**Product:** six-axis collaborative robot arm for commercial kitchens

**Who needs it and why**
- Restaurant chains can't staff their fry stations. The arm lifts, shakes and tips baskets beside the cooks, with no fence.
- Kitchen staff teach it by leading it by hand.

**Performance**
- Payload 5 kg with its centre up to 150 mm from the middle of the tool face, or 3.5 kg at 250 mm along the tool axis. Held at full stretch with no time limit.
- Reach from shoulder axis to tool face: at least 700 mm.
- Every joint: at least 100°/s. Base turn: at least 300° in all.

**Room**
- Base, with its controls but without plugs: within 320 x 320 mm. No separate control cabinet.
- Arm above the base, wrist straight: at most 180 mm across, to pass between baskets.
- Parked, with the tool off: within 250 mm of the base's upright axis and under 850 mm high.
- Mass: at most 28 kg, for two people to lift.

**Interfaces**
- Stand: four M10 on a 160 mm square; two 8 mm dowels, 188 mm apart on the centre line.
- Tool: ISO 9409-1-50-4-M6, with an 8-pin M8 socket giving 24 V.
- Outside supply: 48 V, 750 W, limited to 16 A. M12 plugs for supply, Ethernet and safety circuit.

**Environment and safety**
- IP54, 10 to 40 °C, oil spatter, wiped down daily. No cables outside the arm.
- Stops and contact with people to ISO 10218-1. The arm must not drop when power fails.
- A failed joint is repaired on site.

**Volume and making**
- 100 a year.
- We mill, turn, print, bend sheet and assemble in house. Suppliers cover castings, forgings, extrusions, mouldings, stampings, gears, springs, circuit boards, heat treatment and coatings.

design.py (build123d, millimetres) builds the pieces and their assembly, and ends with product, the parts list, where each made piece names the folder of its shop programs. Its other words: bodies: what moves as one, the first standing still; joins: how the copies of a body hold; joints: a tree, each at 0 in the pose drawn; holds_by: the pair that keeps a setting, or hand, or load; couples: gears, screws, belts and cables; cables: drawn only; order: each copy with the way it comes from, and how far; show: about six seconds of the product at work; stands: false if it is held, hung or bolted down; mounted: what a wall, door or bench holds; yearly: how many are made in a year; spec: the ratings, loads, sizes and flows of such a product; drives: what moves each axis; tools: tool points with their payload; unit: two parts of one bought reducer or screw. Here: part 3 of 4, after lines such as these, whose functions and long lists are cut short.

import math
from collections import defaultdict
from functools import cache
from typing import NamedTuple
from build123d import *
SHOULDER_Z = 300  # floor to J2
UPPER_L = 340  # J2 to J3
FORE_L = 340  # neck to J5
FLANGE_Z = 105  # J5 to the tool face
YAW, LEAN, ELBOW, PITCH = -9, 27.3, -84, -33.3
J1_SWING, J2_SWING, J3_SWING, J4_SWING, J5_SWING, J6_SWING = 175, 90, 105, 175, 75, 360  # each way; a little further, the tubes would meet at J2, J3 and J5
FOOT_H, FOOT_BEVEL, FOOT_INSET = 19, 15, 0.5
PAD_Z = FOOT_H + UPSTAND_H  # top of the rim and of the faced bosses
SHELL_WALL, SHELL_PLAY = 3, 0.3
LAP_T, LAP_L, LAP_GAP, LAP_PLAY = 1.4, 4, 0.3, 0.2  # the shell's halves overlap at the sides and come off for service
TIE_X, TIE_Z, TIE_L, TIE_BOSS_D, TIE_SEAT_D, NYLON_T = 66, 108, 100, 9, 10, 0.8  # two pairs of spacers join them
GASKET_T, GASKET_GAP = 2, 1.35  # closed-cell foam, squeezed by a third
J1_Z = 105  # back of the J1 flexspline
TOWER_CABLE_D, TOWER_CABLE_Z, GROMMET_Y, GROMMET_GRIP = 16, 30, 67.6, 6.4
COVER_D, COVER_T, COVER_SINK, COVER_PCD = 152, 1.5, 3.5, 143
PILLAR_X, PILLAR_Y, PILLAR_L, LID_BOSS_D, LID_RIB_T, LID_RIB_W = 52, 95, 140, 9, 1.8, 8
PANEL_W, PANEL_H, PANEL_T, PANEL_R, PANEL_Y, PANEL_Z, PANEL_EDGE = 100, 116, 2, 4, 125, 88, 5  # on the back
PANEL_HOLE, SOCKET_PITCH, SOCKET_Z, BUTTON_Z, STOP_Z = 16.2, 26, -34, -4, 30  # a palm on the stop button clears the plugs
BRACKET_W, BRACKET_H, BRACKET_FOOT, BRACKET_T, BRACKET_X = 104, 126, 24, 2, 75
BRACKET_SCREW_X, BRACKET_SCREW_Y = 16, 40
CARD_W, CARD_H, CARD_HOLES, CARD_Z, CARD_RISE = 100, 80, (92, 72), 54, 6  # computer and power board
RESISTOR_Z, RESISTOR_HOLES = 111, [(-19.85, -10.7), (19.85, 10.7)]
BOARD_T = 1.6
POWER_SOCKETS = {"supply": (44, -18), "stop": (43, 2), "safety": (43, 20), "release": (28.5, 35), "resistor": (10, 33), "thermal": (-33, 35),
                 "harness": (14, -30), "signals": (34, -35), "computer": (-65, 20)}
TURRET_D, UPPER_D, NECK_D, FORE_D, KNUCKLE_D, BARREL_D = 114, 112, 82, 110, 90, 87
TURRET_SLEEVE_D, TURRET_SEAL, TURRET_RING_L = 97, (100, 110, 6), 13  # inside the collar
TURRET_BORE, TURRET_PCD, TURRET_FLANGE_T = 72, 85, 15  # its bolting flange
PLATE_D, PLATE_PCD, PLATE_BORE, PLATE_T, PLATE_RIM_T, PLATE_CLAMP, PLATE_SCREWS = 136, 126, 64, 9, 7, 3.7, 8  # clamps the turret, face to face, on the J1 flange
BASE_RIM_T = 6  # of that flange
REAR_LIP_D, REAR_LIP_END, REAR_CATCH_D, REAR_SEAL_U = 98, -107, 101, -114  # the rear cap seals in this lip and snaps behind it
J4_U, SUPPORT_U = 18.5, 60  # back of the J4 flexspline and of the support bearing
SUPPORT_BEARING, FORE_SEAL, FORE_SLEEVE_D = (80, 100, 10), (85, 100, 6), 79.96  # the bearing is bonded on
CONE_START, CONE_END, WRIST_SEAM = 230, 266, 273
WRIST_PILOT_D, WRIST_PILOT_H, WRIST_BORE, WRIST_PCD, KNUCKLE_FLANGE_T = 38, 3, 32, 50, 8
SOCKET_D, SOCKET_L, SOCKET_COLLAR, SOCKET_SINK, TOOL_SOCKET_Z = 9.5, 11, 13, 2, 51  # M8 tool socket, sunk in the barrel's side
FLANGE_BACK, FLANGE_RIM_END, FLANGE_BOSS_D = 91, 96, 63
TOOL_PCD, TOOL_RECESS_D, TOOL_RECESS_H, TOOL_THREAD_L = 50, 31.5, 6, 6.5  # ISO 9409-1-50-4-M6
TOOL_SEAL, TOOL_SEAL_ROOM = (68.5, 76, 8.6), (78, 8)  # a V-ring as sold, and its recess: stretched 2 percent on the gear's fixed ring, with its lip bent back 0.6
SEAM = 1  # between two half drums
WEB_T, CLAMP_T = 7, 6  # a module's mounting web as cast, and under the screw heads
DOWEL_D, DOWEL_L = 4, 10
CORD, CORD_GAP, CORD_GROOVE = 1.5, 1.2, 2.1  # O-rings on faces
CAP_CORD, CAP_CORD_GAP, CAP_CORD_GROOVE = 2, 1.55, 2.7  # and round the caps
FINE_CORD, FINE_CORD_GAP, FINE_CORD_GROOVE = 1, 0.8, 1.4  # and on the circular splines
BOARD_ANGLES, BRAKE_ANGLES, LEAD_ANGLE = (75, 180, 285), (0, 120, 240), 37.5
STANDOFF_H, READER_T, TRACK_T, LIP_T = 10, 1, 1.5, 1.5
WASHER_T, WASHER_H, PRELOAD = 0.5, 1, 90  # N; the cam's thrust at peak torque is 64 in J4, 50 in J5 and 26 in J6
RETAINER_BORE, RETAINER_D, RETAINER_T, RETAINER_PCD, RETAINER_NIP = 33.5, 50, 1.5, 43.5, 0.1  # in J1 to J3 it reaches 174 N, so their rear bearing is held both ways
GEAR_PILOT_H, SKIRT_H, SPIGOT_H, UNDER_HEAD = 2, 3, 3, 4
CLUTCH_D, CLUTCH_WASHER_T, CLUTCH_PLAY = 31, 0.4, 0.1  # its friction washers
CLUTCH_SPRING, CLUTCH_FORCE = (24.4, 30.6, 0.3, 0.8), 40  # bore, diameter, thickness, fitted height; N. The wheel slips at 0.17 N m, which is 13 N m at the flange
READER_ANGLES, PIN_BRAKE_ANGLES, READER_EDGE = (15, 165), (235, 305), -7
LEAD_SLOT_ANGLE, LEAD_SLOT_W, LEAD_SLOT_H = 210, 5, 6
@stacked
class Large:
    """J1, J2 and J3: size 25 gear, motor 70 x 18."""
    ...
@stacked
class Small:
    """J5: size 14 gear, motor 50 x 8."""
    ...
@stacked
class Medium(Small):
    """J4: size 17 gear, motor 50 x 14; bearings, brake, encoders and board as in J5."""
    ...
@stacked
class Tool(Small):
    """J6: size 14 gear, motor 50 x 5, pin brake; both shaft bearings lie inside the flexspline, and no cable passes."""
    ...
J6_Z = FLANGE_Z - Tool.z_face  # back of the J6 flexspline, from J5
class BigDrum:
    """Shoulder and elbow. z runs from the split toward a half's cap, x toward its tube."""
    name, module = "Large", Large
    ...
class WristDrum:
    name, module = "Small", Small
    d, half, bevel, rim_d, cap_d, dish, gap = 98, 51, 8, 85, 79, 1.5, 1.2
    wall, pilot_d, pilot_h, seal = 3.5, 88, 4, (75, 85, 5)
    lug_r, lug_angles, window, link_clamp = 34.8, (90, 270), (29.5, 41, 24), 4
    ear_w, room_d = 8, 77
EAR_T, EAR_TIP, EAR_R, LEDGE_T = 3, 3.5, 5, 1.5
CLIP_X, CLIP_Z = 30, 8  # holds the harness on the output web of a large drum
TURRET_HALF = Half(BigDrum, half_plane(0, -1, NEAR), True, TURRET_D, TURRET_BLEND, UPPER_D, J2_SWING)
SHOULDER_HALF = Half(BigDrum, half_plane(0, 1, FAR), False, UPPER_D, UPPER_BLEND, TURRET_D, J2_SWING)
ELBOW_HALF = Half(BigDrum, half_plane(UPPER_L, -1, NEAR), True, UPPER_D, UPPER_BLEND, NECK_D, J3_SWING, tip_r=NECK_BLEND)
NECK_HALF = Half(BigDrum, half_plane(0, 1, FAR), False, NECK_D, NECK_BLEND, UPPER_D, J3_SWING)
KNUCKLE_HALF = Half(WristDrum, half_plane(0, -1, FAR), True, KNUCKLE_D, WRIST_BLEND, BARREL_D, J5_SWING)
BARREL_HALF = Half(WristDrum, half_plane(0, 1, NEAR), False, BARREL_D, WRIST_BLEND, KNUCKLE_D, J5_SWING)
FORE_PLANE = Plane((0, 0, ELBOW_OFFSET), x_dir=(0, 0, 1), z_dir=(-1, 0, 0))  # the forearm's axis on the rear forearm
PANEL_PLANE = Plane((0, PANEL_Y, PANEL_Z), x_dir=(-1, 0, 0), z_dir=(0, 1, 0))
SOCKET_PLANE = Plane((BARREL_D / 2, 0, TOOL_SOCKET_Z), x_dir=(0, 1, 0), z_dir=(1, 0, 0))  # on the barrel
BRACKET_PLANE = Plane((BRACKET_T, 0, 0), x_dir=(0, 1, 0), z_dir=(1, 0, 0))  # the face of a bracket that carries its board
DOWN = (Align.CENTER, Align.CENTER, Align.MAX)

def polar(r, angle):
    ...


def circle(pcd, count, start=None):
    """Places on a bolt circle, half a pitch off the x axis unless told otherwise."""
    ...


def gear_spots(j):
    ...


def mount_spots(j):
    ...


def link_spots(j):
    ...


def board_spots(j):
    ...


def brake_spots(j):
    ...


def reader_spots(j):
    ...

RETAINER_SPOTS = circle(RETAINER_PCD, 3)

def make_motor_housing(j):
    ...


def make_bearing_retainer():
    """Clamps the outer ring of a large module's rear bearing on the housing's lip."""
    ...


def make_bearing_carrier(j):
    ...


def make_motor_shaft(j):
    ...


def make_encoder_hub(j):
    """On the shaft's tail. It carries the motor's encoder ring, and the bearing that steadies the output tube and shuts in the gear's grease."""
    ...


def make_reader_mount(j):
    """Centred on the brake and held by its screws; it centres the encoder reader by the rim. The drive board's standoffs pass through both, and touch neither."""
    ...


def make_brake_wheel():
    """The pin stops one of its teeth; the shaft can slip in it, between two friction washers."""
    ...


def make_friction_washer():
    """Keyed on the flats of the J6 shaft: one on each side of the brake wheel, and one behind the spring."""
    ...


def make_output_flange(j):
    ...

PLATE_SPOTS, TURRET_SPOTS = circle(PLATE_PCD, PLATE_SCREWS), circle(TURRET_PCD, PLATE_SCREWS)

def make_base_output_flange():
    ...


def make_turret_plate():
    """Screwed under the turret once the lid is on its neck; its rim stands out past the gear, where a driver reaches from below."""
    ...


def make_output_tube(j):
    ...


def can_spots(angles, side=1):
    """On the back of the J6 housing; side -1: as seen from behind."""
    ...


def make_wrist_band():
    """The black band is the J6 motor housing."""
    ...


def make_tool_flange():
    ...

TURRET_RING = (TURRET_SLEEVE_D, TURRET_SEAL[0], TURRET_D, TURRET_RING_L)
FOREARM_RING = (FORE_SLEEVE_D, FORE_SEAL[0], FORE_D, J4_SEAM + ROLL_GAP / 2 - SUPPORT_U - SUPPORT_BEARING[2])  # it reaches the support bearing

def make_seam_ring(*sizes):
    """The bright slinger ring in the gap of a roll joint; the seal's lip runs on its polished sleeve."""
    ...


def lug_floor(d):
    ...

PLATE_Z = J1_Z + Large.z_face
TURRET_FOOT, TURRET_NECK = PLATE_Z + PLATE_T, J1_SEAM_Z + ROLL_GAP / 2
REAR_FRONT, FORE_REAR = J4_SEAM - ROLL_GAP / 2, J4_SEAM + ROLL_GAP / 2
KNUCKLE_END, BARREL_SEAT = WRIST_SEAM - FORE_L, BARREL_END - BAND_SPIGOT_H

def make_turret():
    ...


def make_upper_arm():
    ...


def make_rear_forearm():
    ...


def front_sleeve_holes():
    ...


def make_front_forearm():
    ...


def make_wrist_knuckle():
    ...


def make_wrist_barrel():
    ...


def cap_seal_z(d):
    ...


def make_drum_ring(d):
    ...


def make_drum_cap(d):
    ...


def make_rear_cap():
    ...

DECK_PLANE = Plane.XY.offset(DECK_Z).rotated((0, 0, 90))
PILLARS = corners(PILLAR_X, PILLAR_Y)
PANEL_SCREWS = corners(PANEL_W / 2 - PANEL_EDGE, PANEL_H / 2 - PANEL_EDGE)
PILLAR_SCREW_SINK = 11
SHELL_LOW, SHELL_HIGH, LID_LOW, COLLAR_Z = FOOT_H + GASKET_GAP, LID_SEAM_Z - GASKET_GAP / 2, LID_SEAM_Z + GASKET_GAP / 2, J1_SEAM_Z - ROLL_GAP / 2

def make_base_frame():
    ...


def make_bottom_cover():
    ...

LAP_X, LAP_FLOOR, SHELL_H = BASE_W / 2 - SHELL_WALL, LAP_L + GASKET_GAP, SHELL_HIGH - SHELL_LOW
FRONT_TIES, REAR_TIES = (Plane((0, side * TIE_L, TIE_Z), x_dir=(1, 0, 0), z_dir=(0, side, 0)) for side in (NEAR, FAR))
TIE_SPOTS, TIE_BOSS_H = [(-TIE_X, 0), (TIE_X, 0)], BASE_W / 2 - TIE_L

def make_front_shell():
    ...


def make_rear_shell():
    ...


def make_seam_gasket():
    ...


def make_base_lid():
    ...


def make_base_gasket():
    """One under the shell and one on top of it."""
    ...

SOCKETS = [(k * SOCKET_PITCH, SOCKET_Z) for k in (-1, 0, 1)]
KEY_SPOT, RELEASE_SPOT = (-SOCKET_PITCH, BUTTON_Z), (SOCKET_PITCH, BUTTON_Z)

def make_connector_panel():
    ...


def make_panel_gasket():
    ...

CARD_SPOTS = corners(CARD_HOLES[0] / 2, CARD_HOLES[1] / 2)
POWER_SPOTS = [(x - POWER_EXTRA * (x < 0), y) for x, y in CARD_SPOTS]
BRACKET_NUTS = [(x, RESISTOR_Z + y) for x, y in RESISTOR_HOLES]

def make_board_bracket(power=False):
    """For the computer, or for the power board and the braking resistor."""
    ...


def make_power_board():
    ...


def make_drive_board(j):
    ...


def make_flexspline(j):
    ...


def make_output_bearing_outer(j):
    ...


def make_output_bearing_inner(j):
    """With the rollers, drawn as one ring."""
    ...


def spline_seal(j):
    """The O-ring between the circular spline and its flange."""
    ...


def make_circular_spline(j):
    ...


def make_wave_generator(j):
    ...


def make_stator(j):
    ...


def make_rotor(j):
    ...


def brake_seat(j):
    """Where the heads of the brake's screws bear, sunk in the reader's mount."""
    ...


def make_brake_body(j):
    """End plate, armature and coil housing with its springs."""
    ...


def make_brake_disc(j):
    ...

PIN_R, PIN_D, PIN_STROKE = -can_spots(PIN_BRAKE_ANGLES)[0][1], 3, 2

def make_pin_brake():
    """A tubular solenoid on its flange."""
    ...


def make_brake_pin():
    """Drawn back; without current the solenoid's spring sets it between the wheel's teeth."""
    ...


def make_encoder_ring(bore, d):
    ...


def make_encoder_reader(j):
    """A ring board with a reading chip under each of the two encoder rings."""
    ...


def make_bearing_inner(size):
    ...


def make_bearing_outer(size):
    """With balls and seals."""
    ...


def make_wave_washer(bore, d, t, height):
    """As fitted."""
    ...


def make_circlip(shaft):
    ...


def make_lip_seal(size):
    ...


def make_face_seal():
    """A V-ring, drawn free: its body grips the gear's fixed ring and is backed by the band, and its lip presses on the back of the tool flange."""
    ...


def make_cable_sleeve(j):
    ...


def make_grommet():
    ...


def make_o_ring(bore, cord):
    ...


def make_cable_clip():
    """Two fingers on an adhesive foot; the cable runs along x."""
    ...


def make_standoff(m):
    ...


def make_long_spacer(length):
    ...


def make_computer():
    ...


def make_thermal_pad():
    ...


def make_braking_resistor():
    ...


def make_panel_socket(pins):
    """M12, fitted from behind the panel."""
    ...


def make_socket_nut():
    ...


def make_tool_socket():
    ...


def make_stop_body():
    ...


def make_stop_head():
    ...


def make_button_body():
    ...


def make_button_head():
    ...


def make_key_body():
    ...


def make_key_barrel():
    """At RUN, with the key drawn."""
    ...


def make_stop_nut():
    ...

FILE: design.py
def make_stop_contacts():
    with BuildPart() as contacts:
        with Locations((0, 0, -9.5)):
            Box(20, 20, 6, align=DOWN)
            with GridLocations(8.8, 0, 2, 1):
                Box(8.5, 17.8, 18.5, align=DOWN)
            with GridLocations(8.8, 13.3, 2, 2):
                Box(2.8, 0.5, 24.5, align=DOWN)  # solder tabs
    return contacts.part



FLOOR, OVER = Location(), Rot(180, 0, 0)
TURRET = Pos(0, 0, SHOULDER_Z) * Rot(0, 0, YAW)
UPPER_ARM = TURRET * Rot(0, LEAN, 0)
NECK = UPPER_ARM * Pos(0, 0, UPPER_L) * Rot(0, ELBOW, 0)
FOREARM = NECK * FORE_PLANE.location
KNUCKLE = FOREARM * Pos(0, 0, FORE_L)
BARREL = KNUCKLE * Rot(0, PITCH, 0)
PANEL = PANEL_PLANE.location
TOOL_SOCKET = BARREL * SOCKET_PLANE.offset(-SOCKET_SINK).location
BRACKETS = [Rot(0, 0, turn) * Pos(BRACKET_X, 0, PAD_Z) for turn in (0, 180)]
POWER_CARD, COMPUTER_CARD = (at * BRACKET_PLANE.location * Pos(0, CARD_Z, CARD_RISE) for at in BRACKETS)
RESISTOR = BRACKETS[0] * BRACKET_PLANE.location * Pos(0, RESISTOR_Z, 0)
TURRET_DRUM, SHOULDER_DRUM, ELBOW_DRUM = TURRET * TURRET_HALF.plane.location, UPPER_ARM * SHOULDER_HALF.plane.location, UPPER_ARM * ELBOW_HALF.plane.location
NECK_DRUM, KNUCKLE_DRUM, BARREL_DRUM = NECK * NECK_HALF.plane.location, KNUCKLE * KNUCKLE_HALF.plane.location, BARREL * BARREL_HALF.plane.location


class Joint(NamedTuple):
    name: str
    module: type
    gear: str
    ratio: int
    on: str
    moves: str
    fixed: Location  # the module's frame on the link that carries it
    output: Location  # and on the link that it turns
    swing: int
    posed: float
    rated: int
    peak: int
    speed: int

    @property
    def rotor(self):
        return f"{self.name} rotor"

    @property
    def board(self):
        return self.fixed * Pos(0, 0, self.module.z_board) * OVER if self.module is not Tool else BARREL_DRUM * Pos(0, 0, lug_floor(WristDrum))


def in_drum(j, driving, driven):
    rise = Pos(0, 0, j.flange_t - SEAM / 2)
    return driving * OVER * rise, driven * rise


J1 = Joint("J1", Large, "Large", 100, "base", "turret", DECK_PLANE.location * Pos(0, 0, Large.flange_t), TURRET * Pos(0, 0, J1_Z - SHOULDER_Z), J1_SWING, YAW, 65, 155, 120)
J2 = Joint("J2", Large, "Shoulder", 120, "turret", "upper arm", *in_drum(Large, TURRET_DRUM, SHOULDER_DRUM), J2_SWING, LEAN, 105, 217, 120)
J3 = Joint("J3", Large, "Large", 100, "upper arm", "rear forearm", *in_drum(Large, ELBOW_DRUM, NECK_DRUM), J3_SWING, ELBOW, 65, 155, 144)
J4 = Joint("J4", Medium, "Medium", 100, "rear forearm", "front forearm", FOREARM * Pos(0, 0, J4_U) * Rot(0, 0, 180), FOREARM * Pos(0, 0, J4_U), J4_SWING, 0, 24, 54, 180)
J5 = Joint("J5", Small, "Small", 100, "front forearm", "wrist", *in_drum(Small, KNUCKLE_DRUM, BARREL_DRUM), J5_SWING, -PITCH, 14, 35, 180)
J6 = Joint("J6", Tool, "Tool", 80, "wrist", "flange", BARREL * Pos(0, 0, J6_Z), BARREL * Pos(0, 0, J6_Z), J6_SWING, 0, 8, 18, 225)
JOINTS = (J1, J2, J3, J4, J5, J6)

CAP_SCREW, BUTTON, COUNTERSUNK = "ISO4762", "ISO7380", "ISO10642"  # steel cap screws are of class 12.9; every screw is set with medium threadlocker
SCREWS = {
    **{f"{j.name} gear screw": (CAP_SCREW, j.thread, j.gear_screw) for j in (Large, Medium, Small, Tool)},
    **{f"{j.name} {role} screw": (CAP_SCREW, m, length) for j in (Large, Small) for role, m, length in (
        ("spline", j.thread, j.spline_screw), ("mount", j.mount_thread, j.mount_screw), ("link", j.mount_thread, j.link_screw), ("brake", j.brake_thread, j.brake_screw), ("board", j.brake_thread, 8))},
    "Medium sleeve screw": (COUNTERSUNK, Medium.mount_thread, Medium.radial_screw), "Turret screw": (CAP_SCREW, 5, 12), "Plate screw": (CAP_SCREW, 5, 14), "Tube screw": (COUNTERSUNK, 3, 8),
    "Knuckle screw": (CAP_SCREW, 4, 14), "Reader screw": (CAP_SCREW, 2, 4), "Ring screw": (CAP_SCREW, 3, 8), "Pillar screw": (CAP_SCREW, 4, 16),
    "Bracket screw": (CAP_SCREW, 4, 10), "Button screw": (BUTTON, 3, 6), "Tie screw": (CAP_SCREW, 4, 12), "Tool spline screw": (CAP_SCREW, Tool.thread, Tool.spline_screw)}
WETTED_SCREWS = ("Pillar screw", "Button screw", "Tie screw", "Tool spline screw", "Tube screw")  # stainless
O_RINGS = {**{f"{j.name} gear O-ring": (j.carrier_d - 4, CORD) for j in (Large, Medium, Small)}, **{f"{d.name} drum O-ring": (d.pilot_d + 2, CORD) for d in (BigDrum, WristDrum)},
           **{f"{d.name} cap O-ring": (d.cap_d, CAP_CORD) for d in (BigDrum, WristDrum)}, "Rear cap O-ring": (REAR_LIP_D - 2 * CAP_CORD, CAP_CORD),
           **{f"{j.name} spline O-ring": spline_seal(j) for j in (Large, Medium, Small)}}
SEALS = {"Turret seal": TURRET_SEAL, "Large drum seal": BigDrum.seal, "Forearm seal": FORE_SEAL, "Small drum seal": WristDrum.seal}
ENCODER_RINGS = {**{f"{j.name} motor encoder ring": (j.track_bore, j.track_d) for j in (Large, Small, Tool)},
                 **{f"{j.name} output encoder ring": (j.inner_track_bore, j.inner_track_d) for j in (Large, Small, Tool)}}
WAVE_WASHERS = {"Large wave washer": (30.5, 36.6, WASHER_T, WASHER_H), "Small wave washer": (21.4, 25.6, WASHER_T, WASHER_H), "Clutch wave washer": CLUTCH_SPRING}
TAIL_BEARINGS = {"Large tail bearing": Large.tail_bearing, "Small tail bearing": Small.tail_bearing, "Tail bearing": Tool.tail_bearing}
GEAR_PARTS = ("flexspline", "output bearing outer ring", "output bearing inner ring", "circular spline", "wave generator")


# ---------------------------------------------------------------- assembly: where each copy goes, and in which order

PLACES, BODIES, JOINS, DRIVE_PARTS = defaultdict(list), defaultdict(list), [], {}


def xyz(vector):
    return [round(v, 4) for v in vector]


def axis_of(frame):
    return Plane(frame).z_dir


def pattern(frame, spots, z=0, over=False):
    return [frame * Pos(x, y, z) * (OVER if over else FLOOR) for x, y in spots]


def copy_of(name, body, at):
    PLACES[name].append(at)
    BODIES[body].append(f"{name}-{len(PLACES[name])}")
    return BODIES[body][-1]


class Bench:
    """A sub-assembly. Each piece comes along the z axis of its own frame, from the side named."""

    def __init__(self, name):
        self.name, self.steps = name, []

    def step(self, copies, frame, side, travel):
        self.steps.append({"put": copies, "from": xyz(axis_of(frame) * side), "travel": travel} if self.steps else {"put": copies})

    def fit(self, name, body, *places, side=1, travel=130, **joins):
        copies = [copy_of(name, body, at) for at in places]
        JOINS.extend([copy, other, how] for copy in copies for how, other in joins.items())
        self.step(copies, places[0], side, travel)
        return copies[0]

    def unit(self, parts, at, side=1, travel=130):
        copies = [copy_of(name, body, at) for name, body in parts]
        self.step(copies, at, side, travel)
        return copies

    def bearing(self, name, inner_body, outer_body, at, side):
        return self.unit([(f"{name} inner ring", inner_body), (f"{name} outer ring", outer_body)], at, side)

    def take(self, bench, frame, side=1, travel=200):
        self.steps.append({"group": bench.name, "steps": bench.steps})
        self.step([f"@{bench.name}"], frame, side, travel)


def build_module(joint):
    """The cartridge, as it is run in and its encoders are calibrated on the bench, and as it is exchanged whole in service."""
    j, at, out, fixed, rotor = joint.module, joint.fixed, joint.output, joint.on, joint.rotor
    module, spindle, carrier = (Bench(f"{joint.name} {what}") for what in ("module", "spindle", "carrier"))
    size = "Small" if j is Tool else j.name
    housing = module.fit("Wrist band" if j is Tool else f"{j.name} motor housing", fixed, at)
    shaft = spindle.fit(f"{j.name} motor shaft", rotor, at)
    magnets = spindle.fit(f"{j.name} rotor", rotor, at, side=-1, glue=shaft)
    carrier.fit(f"{j.name} bearing carrier", fixed, at)
    carrier.fit(f"{j.family} wave washer", fixed, at * Pos(0, 0, j.z_front + j.bearing[2]), side=-1)
    sprung, _ = carrier.bearing(f"{j.family} bearing", rotor, fixed, at * Pos(0, 0, j.z_front), -1)
    if j is Tool:
        locating, _ = carrier.bearing("Small bearing", rotor, fixed, at * Pos(0, 0, j.z_cam - j.bearing[2]), 1)
        _, tail_outer = spindle.bearing("Tail bearing", joint.moves, rotor, at * Pos(0, 0, j.z_tail), -1)
        JOINS.append([tail_outer, shaft, "glue"])
        spindle.take(carrier, at)
    else:
        locating, _ = module.bearing(f"{j.family} bearing", rotor, fixed, at * Pos(0, 0, j.z_wall - j.bearing[2]), 1)
    if j is Large:
        module.fit("Bearing retainer", fixed, at * Pos(0, 0, j.z_wall))
        module.fit("Button screw", fixed, *pattern(at, RETAINER_SPOTS, j.z_wall + RETAINER_T))
    stator = module.fit(f"{j.name} stator", fixed, at, glue=housing)
    module.take(spindle, at)
    if j is Large:
        module.fit("Large circlip", rotor, at * Pos(0, 0, j.z_clip), side=-1, snap=shaft)
    if j is not Tool:
        module.take(carrier, at)
    module.fit(f"{size} gear O-ring", fixed, at * Pos(0, 0, -CORD_GAP / 2))
    gear = [copy_of(f"{joint.gear} {part}", body, frame) for part, body, frame in zip(GEAR_PARTS, (fixed, fixed, joint.moves, joint.moves, rotor), (at, at, out, out, at))]
    module.step(gear, at, 1, 130)
    module.fit(f"{size} spline O-ring", joint.moves, out * Pos(0, 0, j.gear_h - FINE_CORD_GAP / 2))
    DRIVE_PARTS[joint.name] = {"motor": [stator, magnets], "gear": [gear[-1], gear[-2]]}
    JOINS.extend([[sprung, shaft, "press"], [locating, shaft, "press"], [gear[-1], shaft, "glue"]])
    if j is Tool:
        tube = module.fit("Tool output tube", joint.moves, out)
        fit_clutch(module, joint, shaft)
        module.fit("Tool motor encoder ring", rotor, at * Pos(0, 0, j.z_track), side=-1, glue=shaft)
        module.fit("Tool output encoder ring", joint.moves, out * Pos(0, 0, j.z_tube), side=-1, glue=tube)
        module.fit("Tool encoder reader", fixed, at, side=-1)
        module.unit([("Pin brake", fixed), ("Brake pin", "brake pin")], at, -1)
        module.fit("Reader screw", fixed, *pattern(at, can_spots(READER_ANGLES + PIN_BRAKE_ANGLES), j.z_reader - READER_T, True))
        return module
    module.fit(f"{j.name} gear screw", fixed, *pattern(at, gear_spots(j), j.ring_h))
    flange = fit_flange(module, joint, "Base output flange" if joint is J1 else f"{j.name} output flange")
    tube = module.fit(f"{j.name} output tube", joint.moves, out, glue=flange)
    module.fit(f"{j.name} cable sleeve", joint.moves, out, glue=tube)
    module.fit("Dowel", fixed, at * Pos(j.mount_pcd / 2, 0, -j.flange_t - DOWEL_L / 2), side=-1, press=housing)
    if joint is not J4:
        module.fit("Dowel", joint.moves, out * Pos(PLATE_PCD / 2 if joint is J1 else j.dowel_r, 0, j.z_face - DOWEL_L / 2), press=flange)
    rear = at * Pos(0, 0, j.z_back - Small.z_back) if j is Medium else at
    module.unit([(f"{j.family} brake body", fixed), (f"{j.family} brake disc", rotor)], rear, -1)
    module.fit(f"{j.family} reader mount", fixed, at * Pos(0, 0, j.z_brake), side=-1)
    module.fit(f"{j.family} brake screw", fixed, *pattern(at, brake_spots(j), brake_seat(j), True))
    tail, behind = Bench(f"{joint.name} tail"), at * Pos(0, 0, j.z_track)
    hub = tail.fit(f"{j.family} encoder hub", rotor, behind, glue=shaft)
    _, tail_outer = tail.bearing(f"{j.family} tail bearing", joint.moves, rotor, at * Pos(0, 0, j.z_tail), -1)
    JOINS.append([tail_outer, hub, "glue"])
    tail.fit(f"{j.family} motor encoder ring", rotor, behind, side=-1, glue=hub)
    module.take(tail, at, -1, 40)
    module.fit(f"{j.family} output encoder ring", joint.moves, out * Pos(0, 0, j.z_tube), side=-1, glue=tube)
    module.fit(f"{j.family} encoder reader", fixed, rear, side=-1)
    module.fit("Reader screw", fixed, *pattern(at, reader_spots(j), j.z_reader - READER_T, True))
    module.fit(f"{j.family} standoff", fixed, *pattern(at, board_spots(j), j.z_brake, True))
    return module


def fit_clutch(module, joint, shaft):
    """From the shaft's shoulder back to its circlip."""
    j, z = joint.module, joint.module.z_rotor
    washer = ("Friction washer", joint.rotor, CLUTCH_WASHER_T)
    for name, body, t in (washer, ("Clutch wave washer", joint.rotor, CLUTCH_SPRING[3]), washer):
        z -= t
        module.fit(name, body, joint.fixed * Pos(0, 0, z), side=-1)
    module.fit("Brake wheel", "brake wheel", joint.fixed, side=-1)
    module.fit("Friction washer", joint.rotor, joint.fixed * Pos(0, 0, j.z_web - CLUTCH_WASHER_T), side=-1)
    module.fit("Tool circlip", joint.rotor, joint.fixed * Pos(0, 0, j.z_clip), side=-1, snap=shaft)


def fit_flange(bench, joint, name):
    j = joint.module
    flange = bench.fit(name, joint.moves, joint.output)
    bench.fit(f"{j.name if j is Tool else j.family} spline screw", joint.moves, *pattern(joint.output, circle(j.spline_pcd, j.count), j.gear_h + UNDER_HEAD))
    return flange


def fit_board(bench, joint):
    j = joint.module
    bench.fit(f"{j.name if j is Tool else j.family} drive board", joint.on, joint.board)
    bench.fit(f"{j.family} board screw", joint.on, *pattern(joint.board, board_spots(j), BOARD_T))


def fasten_module(bench, joint):
    """From behind its web: screws, then the drive board."""
    j = joint.module
    bench.fit(f"{j.family} mount screw", joint.on, *pattern(joint.fixed, mount_spots(j), -j.flange_t - CLAMP_T, True))
    fit_board(bench, joint)


def mount_module(bench, joint):
    bench.take(build_module(joint), joint.fixed)
    fasten_module(bench, joint)


def fit_sleeve(bench, joint, link, holes):
    """A roll joint's module goes into the sleeve of the link that it turns."""
    bench.take(build_module(joint), joint.fixed, -1)
    for h in holes:
        bench.fit(f"{joint.module.name} sleeve screw", joint.moves, link * h.places()[0], travel=30)


def fit_link(bench, section, joint, drum):
    j = joint.module
    bench.take(section, joint.output)
    bench.fit(f"{j.family} link screw", joint.moves, *pattern(joint.output, link_spots(j), j.z_face + drum.link_clamp))


def close_drum(bench, drum, body, at):
    cover = Bench(f"cover {len(PLACES['Large ring']) + len(PLACES['Small ring']) + 1}")
    ring = cover.fit(f"{drum.name} ring", body, at)
    cover.fit(f"{drum.name} drum O-ring", body, at * Pos(0, 0, drum.half + CORD_GAP / 2), side=-1)
    cover.fit(f"{drum.name} cap O-ring", body, at * Pos(0, 0, cap_seal_z(drum)))
    bench.take(cover, at)
    bench.fit("Ring screw", body, *pattern(at, [polar(drum.lug_r, a) for a in drum.lug_angles], lug_floor(drum) + EAR_T))
    bench.fit(f"{drum.name} cap", body, at, snap=ring)


def build_bracket(at, card, name, spots):
    bench, face = Bench(f"{name.lower()} bracket"), at * BRACKET_PLANE.location
    bracket = bench.fit("Power bracket" if card is POWER_CARD else "Board bracket", "base", at)
    bench.fit("Clinch standoff", "base", *pattern(card, spots, -CARD_RISE - BRACKET_T), side=-1, press=bracket)
    if card is POWER_CARD:
        bench.fit("Clinch nut", "base", *pattern(face, BRACKET_NUTS, -BRACKET_T, True), press=bracket)
        bench.fit("Braking resistor", "base", RESISTOR)
        bench.fit("Button screw", "base", *pattern(RESISTOR, RESISTOR_HOLES, 2))
    else:
        bench.fit("Thermal pad", "base", card * Pos(0, 0, -CARD_RISE), glue=bracket)
    return bench


def build_column():
    """Turret, lid and J1 module, to be lowered on the frame."""
    column, lid = Bench("column"), Bench("lid")
    turret = column.fit("Turret", "turret", TURRET)
    column.fit("Turret seam ring", "turret", Pos(0, 0, TURRET_NECK), side=-1, glue=turret)
    top = lid.fit("Base lid", "base", FLOOR)
    lid.fit("Turret seal", "base", Pos(0, 0, COLLAR_Z - TURRET_SEAL[2]), press=top)
    lid.fit("Insert M4", "base", *pattern(FLOOR, PILLARS, PAD_Z + PILLAR_L, True), press=top)
    lid.fit("Base gasket", "base", Pos(0, 0, LID_LOW - GASKET_T), side=-1, glue=top)
    column.take(lid, FLOOR, -1)
    under, foot = TURRET * Pos(0, 0, PLATE_Z - SHOULDER_Z), Bench("turret plate")
    plate = foot.fit("Turret plate", "turret", under)
    foot.fit("Dowel", "turret", under * Pos(TURRET_PCD / 2, 0, PLATE_T - DOWEL_L / 2), press=plate)
    column.take(foot, under, -1)
    column.fit("Turret screw", "turret", *pattern(under, TURRET_SPOTS, PLATE_T - PLATE_CLAMP, True))
    column.take(build_module(J1), J1.fixed, -1)
    column.fit("Plate screw", "turret", *pattern(under, PLATE_SPOTS, -BASE_RIM_T, True))
    column.fit("Lid pillar", "base", *pattern(FLOOR, PILLARS, PAD_Z), side=-1)
    return column


def build_front_shell():
    shell = Bench("shell")
    wall = shell.fit("Front shell", "base", FLOOR)
    shell.fit("Insert M4", "base", *pattern(FRONT_TIES.location, TIE_SPOTS, 0, True), press=wall)
    for k in (1, 2):
        shell.fit("Tie spacer", "base", *pattern(FRONT_TIES.location, TIE_SPOTS, -k * TIE_L), side=-1)
    return shell

def build_rear_shell():
    shell = Bench("rear shell")
    wall = shell.fit("Rear shell", "base", FLOOR)
    shell.fit("Insert M3", "base", *pattern(PANEL, PANEL_SCREWS), press=wall)
    shell.fit("Panel gasket", "base", PANEL * Pos(0, 0, -GASKET_GAP), glue=wall)
    shell.fit("Seam gasket", "base", *[Pos(side * (LAP_X + (LAP_T + LAP_PLAY) / 2), LAP_FLOOR, SHELL_LOW + SHELL_H / 2) * Rot(90, 0, 0) for side in (-1, 1)], glue=wall)
    return shell


def build_panel():
    panel = Bench("panel")
    panel.fit("Connector panel", "base", PANEL)
    for name, at in zip(("Supply socket", "Safety socket", "Ethernet socket"), pattern(PANEL, SOCKETS)):
        panel.fit(name, "base", at, side=-1)
        panel.fit("Socket nut", "base", at)
    stop = PANEL * Pos(0, STOP_Z, PANEL_T)
    panel.unit([("Stop button body", "base"), ("Stop button head", "stop button")], stop)
    panel.fit("Stop button nut", "base", stop, side=-1)
    panel.fit("Stop button contacts", "base", stop, side=-1)
    for name, moving, body, spot in (("Key switch", "barrel", "key", KEY_SPOT), ("Push button", "head", "release button", RELEASE_SPOT)):
        at = PANEL * Pos(*spot, PANEL_T)
        panel.unit([(f"{name} body", "base"), (f"{name} {moving}", body)], at)
        panel.fit(f"{name} nut", "base", at, side=-1)
    return panel


def build_shell():
    """Closed on the bench and lowered on its gasket; the panel's leads are plugged while its top is open, and the lid then squeezes both gaskets straight down."""
    shell = build_front_shell()
    shell.take(build_rear_shell(), REAR_TIES.location)
    shell.fit("Sealing washer", "base", *pattern(REAR_TIES.location, TIE_SPOTS, SHELL_WALL))
    shell.fit("Tie screw", "base", *pattern(REAR_TIES.location, TIE_SPOTS, SHELL_WALL + NYLON_T))
    shell.take(build_panel(), PANEL)
    shell.fit("Button screw", "base", *pattern(PANEL, PANEL_SCREWS, PANEL_T))
    return shell


def build_base_section():
    robot = Bench("robot")
    frame = robot.fit("Base frame", "base", FLOOR)
    robot.fit("Grommet", "base", Pos(0, GROMMET_Y, TOWER_CABLE_Z) * Rot(-90, 0, 0), travel=12, press=frame)
    for at, card, name, spots in zip(BRACKETS, (POWER_CARD, COMPUTER_CARD), ("Power board", "Computer"), (POWER_SPOTS, CARD_SPOTS)):
        robot.take(build_bracket(at, card, name, spots), FLOOR)
        robot.fit("Bracket screw", "base", *pattern(at, [(BRACKET_SCREW_X, side * BRACKET_SCREW_Y) for side in (-1, 1)], BRACKET_T))
        robot.fit(name, "base", card)
        robot.fit("Button screw", "base", *pattern(card, spots, BOARD_T))
    robot.fit("Base gasket", "base", Pos(0, 0, FOOT_H), travel=160, glue=frame)
    robot.take(build_shell(), FLOOR)
    robot.take(build_column(), FLOOR)
    fasten_module(robot, J1)
    robot.fit("Pillar screw", "base", *pattern(FLOOR, PILLARS, PILLAR_SCREW_SINK, True))
    robot.fit("Bottom cover", "base", Pos(0, 0, COVER_SINK - COVER_T), side=-1)
    robot.fit("Button screw", "base", *pattern(FLOOR, circle(COVER_PCD, 4), COVER_SINK - COVER_T, True))
    mount_module(robot, J2)
    return robot


def build_middle_section():
    section = Bench("middle section")
    link = section.fit("Upper arm", "upper arm", UPPER_ARM)
    section.fit("Large drum seal", "upper arm", SHOULDER_DRUM * Pos(0, 0, SEAM / 2), side=-1, press=link)
    section.fit("Cable clip", "upper arm", SHOULDER_DRUM * Pos(CLIP_X, 0, lug_floor(BigDrum)), glue=link)
    mount_module(section, J3)
    return section


def build_wrist():
    wrist = Bench("wrist")
    barrel = wrist.fit("Wrist barrel", "wrist", BARREL)
    wrist.fit("Small drum seal", "wrist", BARREL_DRUM * Pos(0, 0, SEAM / 2), side=-1, press=barrel)
    wrist.fit("Tool socket", "wrist", TOOL_SOCKET, travel=30, glue=barrel)
    wrist.take(build_module(J6), BARREL)
    wrist.fit("Tool gear screw", "wrist", *pattern(J6.fixed, gear_spots(Tool), Tool.ring_h))
    wrist.fit("Flange seal", "wrist", BARREL * Pos(0, 0, FLANGE_BACK - TOOL_SEAL_ROOM[1]), press="Tool output bearing outer ring-1")
    fit_flange(wrist, J6, "Tool flange")
    wrist.fit("Tube screw", "flange", BARREL * Pos(0, 0, FLANGE_Z - TOOL_RECESS_H))
    return wrist


def build_distal_section():
    section, front = Bench("distal section"), Bench("front forearm")
    tube = front.fit("Front forearm", "front forearm", FOREARM)
    front.fit("Dowel", "front forearm", FOREARM * Pos(WRIST_PCD / 2, 0, WRIST_SEAM - DOWEL_L / 2), press=tube)
    front.fit("Wrist knuckle", "front forearm", KNUCKLE)
    front.fit("Knuckle screw", "front forearm", *pattern(FOREARM, circle(WRIST_PCD, 6), WRIST_SEAM - CLAMP_T, True), travel=240)
    front.fit("Forearm seam ring", "front forearm", FOREARM * Pos(0, 0, FORE_REAR), side=-1, glue=tube)
    seal = front.fit("Forearm seal", "rear forearm", FOREARM * Pos(0, 0, REAR_FRONT - FORE_SEAL[2]), side=-1)
    inner, _ = front.bearing("Support bearing", "front forearm", "rear forearm", FOREARM * Pos(0, 0, SUPPORT_U), -1)
    fit_sleeve(front, J4, FOREARM, front_sleeve_holes())
    link = section.fit("Rear forearm", "rear forearm", NECK)
    JOINS.extend([[inner, tube, "glue"], [seal, link, "press"]])
    section.fit("Large drum seal", "rear forearm", NECK_DRUM * Pos(0, 0, SEAM / 2), side=-1, press=link)
    section.fit("Cable clip", "rear forearm", NECK_DRUM * Pos(CLIP_X, 0, lug_floor(BigDrum)), glue=link)
    section.take(front, FOREARM)  # a split shim in front of the seam ring presses the seal flush, and is drawn out of the gap sideways
    fasten_module(section, J4)
    mount_module(section, J5)
    fit_link(section, build_wrist(), J5, WristDrum)
    fit_board(section, J6)
    return section


def build_robot():
    robot, rear = build_base_section(), Bench("rear cap")
    fit_link(robot, build_middle_section(), J2, BigDrum)
    fit_link(robot, build_distal_section(), J3, BigDrum)
    for drum, body, at in ((BigDrum, "turret", TURRET_DRUM), (BigDrum, "upper arm", SHOULDER_DRUM), (BigDrum, "upper arm", ELBOW_DRUM), (BigDrum, "rear forearm", NECK_DRUM),
                           (WristDrum, "front forearm", KNUCKLE_DRUM), (WristDrum, "wrist", BARREL_DRUM)):
        close_drum(robot, drum, body, at)
    rear.fit("Rear cap", "rear forearm", FOREARM, snap="Rear forearm-1")
    rear.fit("Rear cap O-ring", "rear forearm", FOREARM * Pos(0, 0, REAR_SEAL_U))
    robot.take(rear, FOREARM, -1)
    return robot.steps


ORDER = build_robot()


# ---------------------------------------------------------------- cables

LEAD_T, SIGNAL_D = 1.2, 3  # flat leads by their thickness
PLUG_Z = 5  # a plug's middle over the underside of its board
X, Y, Z = Vector(1, 0, 0), Vector(0, 1, 0), Vector(0, 0, 1)


def via(body, frame, *points):
    """Way points (x, y, z, heading) in a frame."""
    plane = Plane(frame)
    return [[body, xyz(plane.from_local_coords(p[:3])), xyz((plane.from_local_coords(p[3]) - plane.origin).normalized())] for p in points]


def cable(d, finish, *ways):
    return {"d": d, "finish": finish, "through": [point for way in ways for point in way]}


def down_the_tube(joint):
    """From a drive board's outgoing socket through the hollow output."""
    j, (x, y) = joint.module, joint.module.sockets["out"]
    bend, inward = 3 * j.harness_d, -Vector(x, y).normalized()
    crest = bend / 2 + (j is Large)
    return via(joint.on, joint.board, (*tuple(-inward * min(math.hypot(x, y), bend + 0.5))[:2], crest, inward), (0, 0, crest - bend, -Z)) + via(joint.moves, joint.output, (0, 0, j.z_head - 2, Z))


def through_the_window(joint, drum):
    bend, x, z = 3 * joint.module.harness_d, sum(BigDrum.window[:2]) / 2, lug_floor(BigDrum) + CLIP_Z
    return via(joint.moves, drum, (bend, 0, z, X), (x - bend, 0, z, X), (x, 0, z - bend, -Z), (x + bend, 0, z - 2 * bend, X))


def up_to_the_board(joint, d):
    """Round the board's rim to the back of its incoming plugs."""
    j, bend = joint.module, 3 * d
    x, y, crest = j.sockets["in"][0] + j.plug_l, j.sockets["in"][1], PLUG_Z + 2
    side = x + bend
    return via(joint.on, joint.board, (side + bend, y, crest - 2 * bend - 2, -X), (side, y, crest - bend - 1, Z), (x, y, crest, -X))


def harnesses():
    big, small = Large.harness_d, Small.harness_d
    x, y = POWER_SOCKETS["harness"]
    return [
        cable(big, "black rubber", via("base", POWER_CARD, (x, y, PLUG_Z + 2, X), (CARD_W / 2 - 2, y, PLUG_Z + 2, X)),
              via("base", FLOOR, (66, 80, 38, -X + Y / 2), (20, 92, 32, -X), (0, 72, TOWER_CABLE_Z, -Y), (0, Large.sockets["in"][0] + Large.plug_l, TOWER_CABLE_Z, -Y))),
        cable(big, "black rubber", down_the_tube(J1), up_to_the_board(J2, big)),
        cable(big, "black rubber", down_the_tube(J2), through_the_window(J2, SHOULDER_DRUM), up_to_the_board(J3, big)),
        cable(big, "black rubber", down_the_tube(J3), through_the_window(J3, NECK_DRUM), up_to_the_board(J4, big)),
        cable(small, "black rubber", down_the_tube(J4), via(J5.on, KNUCKLE_DRUM, (-KNUCKLE_END + 2 * small, 0, 2 * small, -X)), up_to_the_board(J5, small)[1:]),
        cable(small, "black rubber", down_the_tube(J5), via(J6.on, J6.board, (*Tool.sockets["in"], 6, Vector(*Tool.sockets["in"]))))]


def to_socket(start, socket):
    """From a point over a board's edge to one of its sockets."""
    heading = (Vector(*socket) - Vector(*start)).normalized()
    return *socket, PLUG_Z + 1, heading


def leads(joint):
    """Motor and brake through the slots, and the encoder reader round the rim."""
    j, bend = joint.module, 3.5 * LEAD_T
    slot, across = Vector(*polar(1, -LEAD_ANGLE)), Vector(*polar(1, 90 - LEAD_ANGLE))
    motor, brake, coil = slot * j.lead_r, slot * (j.lead_r + 3), j.z_board - j.z_brake - j.brake_h / 2
    wall, riser = brake + across * (j.lead_d / 2 + 0.3), brake + across * (j.lead_d / 2 + 0.3 - bend)
    out = Vector(*j.sockets["encoder"]).normalized()
    rim = j.board_flats[0] / out.X if j.board_flats else j.board_d / 2
    reader, loop, under = out * (j.brake_d / 2 - 2), out * (rim + 2), j.z_board - j.z_reader + READER_T + LEAD_T / 2
    ways = (("orange rubber", (motor.X, motor.Y, j.z_board - j.z_stack + j.coil_h, Z), (motor.X, motor.Y, BOARD_T, Z), to_socket(tuple(motor)[:2], j.sockets["motor"])),
            ("red rubber", (wall.X, wall.Y, coil, -across), (riser.X, riser.Y, coil + bend, Z), (riser.X, riser.Y, BOARD_T, Z), to_socket(tuple(riser)[:2], j.sockets["brake"])),
            ("grey rubber", (reader.X, reader.Y, under, out), (loop.X, loop.Y, under + bend, Z), (*j.sockets["encoder"], under + 2 * bend, -out)))
    return [cable(d, finish, via(joint.on, joint.board, *points)) for d, (finish, *points) in zip((j.phase_t, LEAD_T, LEAD_T), ways)]


def wrist_leads():
    """From the J6 board through the barrel's window to the motor, the encoder reader, the brake and the tool socket."""
    x, top = sum(WristDrum.window[:2]) / 2, lug_floor(WristDrum) + PLUG_Z

    def lead(d, finish, socket, y, *rest):
        start = Tool.sockets[socket]
        return cable(d, finish, via("wrist", BARREL_DRUM, (*start, top, Vector(x - start[0], y - start[1])), (x - 5, y, top, X), (x, y, top - 5, -Z), (x + 2, y, 37, X - 5 * Z)), via("wrist", BARREL, *rest))

    slot, under, inside = polar(Tool.can_d / 2 - 2.5, LEAD_SLOT_ANGLE), J6_Z + Tool.z_reader - READER_T, BARREL_D / 2 - SOCKET_SINK - SOCKET_L
    return [lead(Tool.phase_t, "orange rubber", "motor", 8, (slot[0] + 3, slot[1] - 7, 44, Y - X / 2 + Z / 2), (*slot, under, Z), (*slot, under + LEAD_SLOT_H, Z)),
            lead(LEAD_T, "grey rubber", "encoder", -4, (12, -22, 43, Y + Z / 3), (14, READER_EDGE - 5, under - 1, Y + Z / 3), (14, READER_EDGE, under + READER_T / 2, Y)),
            lead(LEAD_T, "red rubber", "brake", 1, (0, -PIN_R - 6.5, 42, Y + Z / 2)),
            lead(LEAD_T, "blue rubber", "tool", -8, (20, -20, 45, Y + X / 2 + Z / 3), (inside - 5, -5, TOOL_SOCKET_Z - 1, Y), (inside, 0, TOOL_SOCKET_Z - 1, X))]


def base_wiring():
    def card(socket, heading):
        return via("base", POWER_CARD, (*POWER_SOCKETS[socket], PLUG_Z, heading))

    def panel(x, y, depth):
        return via("base", PANEL, (x, y, -depth, -Z))

    terminal = via("base", RESISTOR, (35, 0, 8, X))
    return [cable(5, "black rubber", panel(*SOCKETS[0], 13), via("base", FLOOR, (46, 84, 54, X - Y / 4), (74, 78, 56, X - Y / 2)), card("supply", -X)),
            cable(SIGNAL_D, "yellow rubber", panel(*SOCKETS[1], 13), via("base", FLOOR, (12, 92, 60, X - Y / 2 + Z / 2), (66, 82, 92, X)), card("safety", -X)),
            cable(SIGNAL_D, "red rubber", panel(-4.4, STOP_Z - 6.5, 32), via("base", FLOOR, (18, 78, 106, X - Z / 3), (66, 72, 78, X)), card("stop", -X)),
            *[cable(2, "green rubber", panel(*spot, 20), via("base", FLOOR, (14 - spot[0], 84 + k * 3, 90, X + Z / 4), (74, 70 + k * 3, 98, X - Y / 2), (100, 46, 104 + k * 3, Z / 4 - Y)), via("base", POWER_CARD, (*POWER_SOCKETS["release"], 10, -Z)))
              for k, spot in enumerate((KEY_SPOT, RELEASE_SPOT))],
            cable(2, "white rubber", via("base", RESISTOR, (-9, 0, 17, -X), (-26, -8, 24, -X - Y)), via("base", POWER_CARD, (*POWER_SOCKETS["thermal"], 10, -Z))),
            cable(4, "blue rubber", panel(*SOCKETS[2], 13), via("base", FLOOR, (-46, 84, 54, -X - Y / 4), (-76, 76, 54, -X - Y / 2)), via("base", COMPUTER_CARD, (-CARD_W / 2, -24, 8, X))),
            cable(SIGNAL_D, "grey rubber", card("computer", -X), via("base", FLOOR, (87, -77, 95, -Y), (77, -87, 94, -X), (-66, -78, 78, -X)), via("base", COMPUTER_CARD, (CARD_W / 2 - 1, 0, 6, -X))),
            cable(2, "white rubber", terminal, via("base", RESISTOR, (43, -8, 10, -Y)), card("resistor", -X)),
            cable(2, "white rubber", via("base", RESISTOR, (-35, 0, 8, -X), (-43, -8, 10, -Y)), card("resistor", X))]


if __name__ == "__main__":
    assembly = Compound(children=[
        *[at * make_base_frame() for at in PLACES["Base frame"]],  # Base frame
        *[at * make_bottom_cover() for at in PLACES["Bottom cover"]],  # Bottom cover
        *[at * make_front_shell() for at in PLACES["Front shell"]],  # Front shell
        *[at * make_rear_shell() for at in PLACES["Rear shell"]],  # Rear shell
        *[at * make_base_gasket() for at in PLACES["Base gasket"]],  # Base gasket
        *[at * make_seam_gasket() for at in PLACES["Seam gasket"]],  # Seam gasket
        *[at * make_base_lid() for at in PLACES["Base lid"]],  # Base lid
        *[at * make_connector_panel() for at in PLACES["Connector panel"]],  # Connector panel
        *[at * make_panel_gasket() for at in PLACES["Panel gasket"]],  # Panel gasket
        *[at * make_board_bracket() for at in PLACES["Board bracket"]],  # Board bracket
        *[at * make_board_bracket(power=True) for at in PLACES["Power bracket"]],  # Power bracket
        *[at * make_power_board() for at in PLACES["Power board"]],  # Power board
        *[at * make_turret() for at in PLACES["Turret"]],  # Turret
        *[at * make_upper_arm() for at in PLACES["Upper arm"]],  # Upper arm
        *[at * make_rear_forearm() for at in PLACES["Rear forearm"]],  # Rear forearm
        *[at * make_rear_cap() for at in PLACES["Rear cap"]],  # Rear cap
        *[at * make_front_forearm() for at in PLACES["Front forearm"]],  # Front forearm
        *[at * make_wrist_knuckle() for at in PLACES["Wrist knuckle"]],  # Wrist knuckle
        *[at * make_wrist_barrel() for at in PLACES["Wrist barrel"]],  # Wrist barrel
        *[at * make_wrist_band() for at in PLACES["Wrist band"]],  # Wrist band
        *[at * make_tool_flange() for at in PLACES["Tool flange"]],  # Tool flange
        *[at * make_seam_ring(*TURRET_RING) for at in PLACES["Turret seam ring"]],  # Turret seam ring
        *[at * make_seam_ring(*FOREARM_RING) for at in PLACES["Forearm seam ring"]],  # Forearm seam ring
        *[at * make_drum_ring(BigDrum) for at in PLACES["Large ring"]],  # Large ring
        *[at * make_drum_cap(BigDrum) for at in PLACES["Large cap"]],  # Large cap
        *[at * make_drum_ring(WristDrum) for at in PLACES["Small ring"]],  # Small ring
        *[at * make_drum_cap(WristDrum) for at in PLACES["Small cap"]],  # Small cap
        *[at * make_motor_housing(Large) for at in PLACES["Large motor housing"]],  # Large motor housing
        *[at * make_motor_housing(Medium) for at in PLACES["Medium motor housing"]],  # Medium motor housing
        *[at * make_motor_housing(Small) for at in PLACES["Small motor housing"]],  # Small motor housing
        *[at * make_bearing_carrier(Large) for at in PLACES["Large bearing carrier"]],  # Large bearing carrier
        *[at * make_bearing_carrier(Medium) for at in PLACES["Medium bearing carrier"]],  # Medium bearing carrier
        *[at * make_bearing_carrier(Small) for at in PLACES["Small bearing carrier"]],  # Small bearing carrier
        *[at * make_output_flange(Large) for at in PLACES["Large output flange"]],  # Large output flange
        *[at * make_output_flange(Medium) for at in PLACES["Medium output flange"]],  # Medium output flange
        *[at * make_output_flange(Small) for at in PLACES["Small output flange"]],  # Small output flange
        *[at * make_base_output_flange() for at in PLACES["Base output flange"]],  # Base output flange
        *[at * make_turret_plate() for at in PLACES["Turret plate"]],  # Turret plate
        *[at * make_bearing_carrier(Tool) for at in PLACES["Tool bearing carrier"]],  # Tool bearing carrier
        *[at * make_encoder_hub(Large) for at in PLACES["Large encoder hub"]],  # Large encoder hub
        *[at * make_encoder_hub(Small) for at in PLACES["Small encoder hub"]],  # Small encoder hub
        *[at * make_brake_wheel() for at in PLACES["Brake wheel"]],  # Brake wheel
        *[at * make_friction_washer() for at in PLACES["Friction washer"]],  # Friction washer
        *[at * make_bearing_retainer() for at in PLACES["Bearing retainer"]],  # Bearing retainer
        *[at * make_reader_mount(Large) for at in PLACES["Large reader mount"]],  # Large reader mount
        *[at * make_reader_mount(Small) for at in PLACES["Small reader mount"]],  # Small reader mount
        *[at * make_motor_shaft(Large) for at in PLACES["Large motor shaft"]],  # Large motor shaft
        *[at * make_motor_shaft(Medium) for at in PLACES["Medium motor shaft"]],  # Medium motor shaft
        *[at * make_motor_shaft(Small) for at in PLACES["Small motor shaft"]],  # Small motor shaft
        *[at * make_motor_shaft(Tool) for at in PLACES["Tool motor shaft"]],  # Tool motor shaft
        *[at * make_output_tube(Large) for at in PLACES["Large output tube"]],  # Large output tube
        *[at * make_output_tube(Medium) for at in PLACES["Medium output tube"]],  # Medium output tube
        *[at * make_output_tube(Small) for at in PLACES["Small output tube"]],  # Small output tube
        *[at * make_output_tube(Tool) for at in PLACES["Tool output tube"]],  # Tool output tube
        *[at * make_drive_board(Large) for at in PLACES["Large drive board"]],  # Large drive board
        *[at * make_drive_board(Small) for at in PLACES["Small drive board"]],  # Small drive board
        *[at * make_drive_board(Tool) for at in PLACES["Tool drive board"]],  # Tool drive board
        *[at * make_stator(Large) for at in PLACES["Large stator"]],  # Large stator
        *[at * make_stator(Medium) for at in PLACES["Medium stator"]],  # Medium stator
        *[at * make_stator(Small) for at in PLACES["Small stator"]],  # Small stator
        *[at * make_stator(Tool) for at in PLACES["Tool stator"]],  # Tool stator
        *[at * make_rotor(Large) for at in PLACES["Large rotor"]],  # Large rotor
        *[at * make_rotor(Medium) for at in PLACES["Medium rotor"]],  # Medium rotor
        *[at * make_rotor(Small) for at in PLACES["Small rotor"]],  # Small rotor
        *[at * make_rotor(Tool) for at in PLACES["Tool rotor"]],  # Tool rotor
        *[at * make_cable_sleeve(Large) for at in PLACES["Large cable sleeve"]],  # Large cable sleeve
        *[at * make_cable_sleeve(Medium) for at in PLACES["Medium cable sleeve"]],  # Medium cable sleeve
        *[at * make_cable_sleeve(Small) for at in PLACES["Small cable sleeve"]],  # Small cable sleeve
        *[at * make_flexspline(Large) for at in PLACES["Large flexspline"]],  # Large flexspline
        *[at * make_output_bearing_outer(Large) for at in PLACES["Large output bearing outer ring"]],  # Large output bearing outer ring
        *[at * make_output_bearing_inner(Large) for at in PLACES["Large output bearing inner ring"]],  # Large output bearing inner ring
        *[at * make_circular_spline(Large) for at in PLACES["Large circular spline"]],  # Large circular spline
        *[at * make_wave_generator(Large) for at in PLACES["Large wave generator"]],  # Large wave generator
        *[at * make_flexspline(Large) for at in PLACES["Shoulder flexspline"]],  # Shoulder flexspline
        *[at * make_output_bearing_outer(Large) for at in PLACES["Shoulder output bearing outer ring"]],  # Shoulder output bearing outer ring
        *[at * make_output_bearing_inner(Large) for at in PLACES["Shoulder output bearing inner ring"]],  # Shoulder output bearing inner ring
        *[at * make_circular_spline(Large) for at in PLACES["Shoulder circular spline"]],  # Shoulder circular spline
        *[at * make_wave_generator(Large) for at in PLACES["Shoulder wave generator"]],  # Shoulder wave generator
        *[at * make_flexspline(Medium) for at in PLACES["Medium flexspline"]],  # Medium flexspline
        *[at * make_output_bearing_outer(Medium) for at in PLACES["Medium output bearing outer ring"]],  # Medium output bearing outer ring
        *[at * make_output_bearing_inner(Medium) for at in PLACES["Medium output bearing inner ring"]],  # Medium output bearing inner ring
        *[at * make_circular_spline(Medium) for at in PLACES["Medium circular spline"]],  # Medium circular spline
        *[at * make_wave_generator(Medium) for at in PLACES["Medium wave generator"]],  # Medium wave generator
        *[at * make_flexspline(Small) for at in PLACES["Small flexspline"]],  # Small flexspline
        *[at * make_output_bearing_outer(Small) for at in PLACES["Small output bearing outer ring"]],  # Small output bearing outer ring
        *[at * make_output_bearing_inner(Small) for at in PLACES["Small output bearing inner ring"]],  # Small output bearing inner ring
        *[at * make_circular_spline(Small) for at in PLACES["Small circular spline"]],  # Small circular spline
        *[at * make_wave_generator(Small) for at in PLACES["Small wave generator"]],  # Small wave generator
        *[at * make_flexspline(Tool) for at in PLACES["Tool flexspline"]],  # Tool flexspline
        *[at * make_output_bearing_outer(Tool) for at in PLACES["Tool output bearing outer ring"]],  # Tool output bearing outer ring
        *[at * make_output_bearing_inner(Tool) for at in PLACES["Tool output bearing inner ring"]],  # Tool output bearing inner ring
        *[at * make_circular_spline(Tool) for at in PLACES["Tool circular spline"]],  # Tool circular spline
        *[at * make_wave_generator(Tool) for at in PLACES["Tool wave generator"]],  # Tool wave generator
        *[at * make_brake_body(Large) for at in PLACES["Large brake body"]],  # Large brake body
        *[at * make_brake_body(Small) for at in PLACES["Small brake body"]],  # Small brake body
        *[at * make_brake_disc(Large) for at in PLACES["Large brake disc"]],  # Large brake disc
        *[at * make_brake_disc(Small) for at in PLACES["Small brake disc"]],  # Small brake disc
        *[at * make_pin_brake() for at in PLACES["Pin brake"]],  # Pin brake
        *[at * make_brake_pin() for at in PLACES["Brake pin"]],  # Brake pin
        *[at * make_encoder_reader(Large) for at in PLACES["Large encoder reader"]],  # Large encoder reader
        *[at * make_encoder_reader(Small) for at in PLACES["Small encoder reader"]],  # Small encoder reader
        *[at * make_encoder_reader(Tool) for at in PLACES["Tool encoder reader"]],  # Tool encoder reader
        *[at * make_encoder_ring(*ENCODER_RINGS["Large motor encoder ring"]) for at in PLACES["Large motor encoder ring"]],  # Large motor encoder ring
        *[at * make_encoder_ring(*ENCODER_RINGS["Small motor encoder ring"]) for at in PLACES["Small motor encoder ring"]],  # Small motor encoder ring
        *[at * make_encoder_ring(*ENCODER_RINGS["Tool motor encoder ring"]) for at in PLACES["Tool motor encoder ring"]],  # Tool motor encoder ring
        *[at * make_encoder_ring(*ENCODER_RINGS["Large output encoder ring"]) for at in PLACES["Large output encoder ring"]],  # Large output encoder ring
        *[at * make_encoder_ring(*ENCODER_RINGS["Small output encoder ring"]) for at in PLACES["Small output encoder ring"]],  # Small output encoder ring
        *[at * make_encoder_ring(*ENCODER_RINGS["Tool output encoder ring"]) for at in PLACES["Tool output encoder ring"]],  # Tool output encoder ring

        *[at * make_bearing_inner(Large.bearing) for at in PLACES["Large bearing inner ring"]],  # Large bearing inner ring
        *[at * make_bearing_outer(Large.bearing) for at in PLACES["Large bearing outer ring"]],  # Large bearing outer ring
        *[at * make_bearing_inner(Small.bearing) for at in PLACES["Small bearing inner ring"]],  # Small bearing inner ring
        *[at * make_bearing_outer(Small.bearing) for at in PLACES["Small bearing outer ring"]],  # Small bearing outer ring
        *[at * make_bearing_inner(Tool.tail_bearing) for at in PLACES["Tail bearing inner ring"]],  # Tail bearing inner ring
        *[at * make_bearing_outer(Tool.tail_bearing) for at in PLACES["Tail bearing outer ring"]],  # Tail bearing outer ring
        *[at * make_bearing_inner(Large.tail_bearing) for at in PLACES["Large tail bearing inner ring"]],  # Large tail bearing inner ring
        *[at * make_bearing_outer(Large.tail_bearing) for at in PLACES["Large tail bearing outer ring"]],  # Large tail bearing outer ring
        *[at * make_bearing_inner(Small.tail_bearing) for at in PLACES["Small tail bearing inner ring"]],  # Small tail bearing inner ring
        *[at * make_bearing_outer(Small.tail_bearing) for at in PLACES["Small tail bearing outer ring"]],  # Small tail bearing outer ring
        *[at * make_bearing_inner(SUPPORT_BEARING) for at in PLACES["Support bearing inner ring"]],  # Support bearing inner ring
        *[at * make_bearing_outer(SUPPORT_BEARING) for at in PLACES["Support bearing outer ring"]],  # Support bearing outer ring
        *[at * make_wave_washer(*WAVE_WASHERS["Large wave washer"]) for at in PLACES["Large wave washer"]],  # Large wave washer
        *[at * make_standoff(Large.brake_thread) for at in PLACES["Large standoff"]],  # Large standoff
        *[at * make_wave_washer(*WAVE_WASHERS["Small wave washer"]) for at in PLACES["Small wave washer"]],  # Small wave washer
        *[at * make_wave_washer(*WAVE_WASHERS["Clutch wave washer"]) for at in PLACES["Clutch wave washer"]],  # Clutch wave washer
        *[at * make_circlip(Large.circlip) for at in PLACES["Large circlip"]],  # Large circlip
        *[at * make_circlip(Tool.circlip) for at in PLACES["Tool circlip"]],  # Tool circlip
        *[at * make_standoff(Small.brake_thread) for at in PLACES["Small standoff"]],  # Small standoff
        *[at * make_lip_seal(TURRET_SEAL) for at in PLACES["Turret seal"]],  # Turret seal
        *[at * make_lip_seal(BigDrum.seal) for at in PLACES["Large drum seal"]],  # Large drum seal
        *[at * make_lip_seal(FORE_SEAL) for at in PLACES["Forearm seal"]],  # Forearm seal
        *[at * make_lip_seal(WristDrum.seal) for at in PLACES["Small drum seal"]],  # Small drum seal
        *[at * make_face_seal() for at in PLACES["Flange seal"]],  # Flange seal
        *[at * make_o_ring(*O_RINGS["Large gear O-ring"]) for at in PLACES["Large gear O-ring"]],  # Large gear O-ring
        *[at * make_o_ring(*O_RINGS["Medium gear O-ring"]) for at in PLACES["Medium gear O-ring"]],  # Medium gear O-ring
        *[at * make_o_ring(*O_RINGS["Small gear O-ring"]) for at in PLACES["Small gear O-ring"]],  # Small gear O-ring
        *[at * make_o_ring(*O_RINGS["Large drum O-ring"]) for at in PLACES["Large drum O-ring"]],  # Large drum O-ring
        *[at * make_o_ring(*O_RINGS["Small drum O-ring"]) for at in PLACES["Small drum O-ring"]],  # Small drum O-ring
        *[at * make_o_ring(*O_RINGS["Large cap O-ring"]) for at in PLACES["Large cap O-ring"]],  # Large cap O-ring
        *[at * make_o_ring(*O_RINGS["Small cap O-ring"]) for at in PLACES["Small cap O-ring"]],  # Small cap O-ring
        *[at * make_o_ring(*O_RINGS["Rear cap O-ring"]) for at in PLACES["Rear cap O-ring"]],  # Rear cap O-ring
        *[at * make_o_ring(*O_RINGS["Large spline O-ring"]) for at in PLACES["Large spline O-ring"]],  # Large spline O-ring
        *[at * make_o_ring(*O_RINGS["Medium spline O-ring"]) for at in PLACES["Medium spline O-ring"]],  # Medium spline O-ring
        *[at * make_o_ring(*O_RINGS["Small spline O-ring"]) for at in PLACES["Small spline O-ring"]],  # Small spline O-ring
        *[at * make_computer() for at in PLACES["Computer"]],  # Computer
        *[at * make_thermal_pad() for at in PLACES["Thermal pad"]],  # Thermal pad
        *[at * make_braking_resistor() for at in PLACES["Braking resistor"]],  # Braking resistor
        *[at * make_panel_socket(5) for at in PLACES["Supply socket"]],  # Supply socket
        *[at * make_panel_socket(8) for at in PLACES["Safety socket"]],  # Safety socket
        *[at * make_panel_socket(4) for at in PLACES["Ethernet socket"]],  # Ethernet socket
        *[at * make_socket_nut() for at in PLACES["Socket nut"]],  # Socket nut
        *[at * make_tool_socket() for at in PLACES["Tool socket"]],  # Tool socket
        *[at * make_stop_body() for at in PLACES["Stop button body"]],  # Stop button body
        *[at * make_stop_head() for at in PLACES["Stop button head"]],  # Stop button head
        *[at * make_stop_nut() for at in PLACES["Stop button nut"]],  # Stop button nut
        *[at * make_stop_contacts() for at in PLACES["Stop button contacts"]],  # Stop button contacts
        *[at * make_button_body() for at in PLACES["Push button body"]],  # Push button body
        *[at * make_button_head() for at in PLACES["Push button head"]],  # Push button head
        *[at * make_stop_nut() for at in PLACES["Push button nut"]],  # Push button nut
        *[at * make_key_body() for at in PLACES["Key switch body"]],  # Key switch body
        *[at * make_key_barrel() for at in PLACES["Key switch barrel"]],  # Key switch barrel
        *[at * make_stop_nut() for at in PLACES["Key switch nut"]],  # Key switch nut
        *[at * make_grommet() for at in PLACES["Grommet"]],  # Grommet
        *[at * make_cable_clip() for at in PLACES["Cable clip"]],  # Cable clip
        *[at * make_long_spacer(PILLAR_L) for at in PLACES["Lid pillar"]],  # Lid pillar
        *[at * make_long_spacer(TIE_L) for at in PLACES["Tie spacer"]],  # Tie spacer
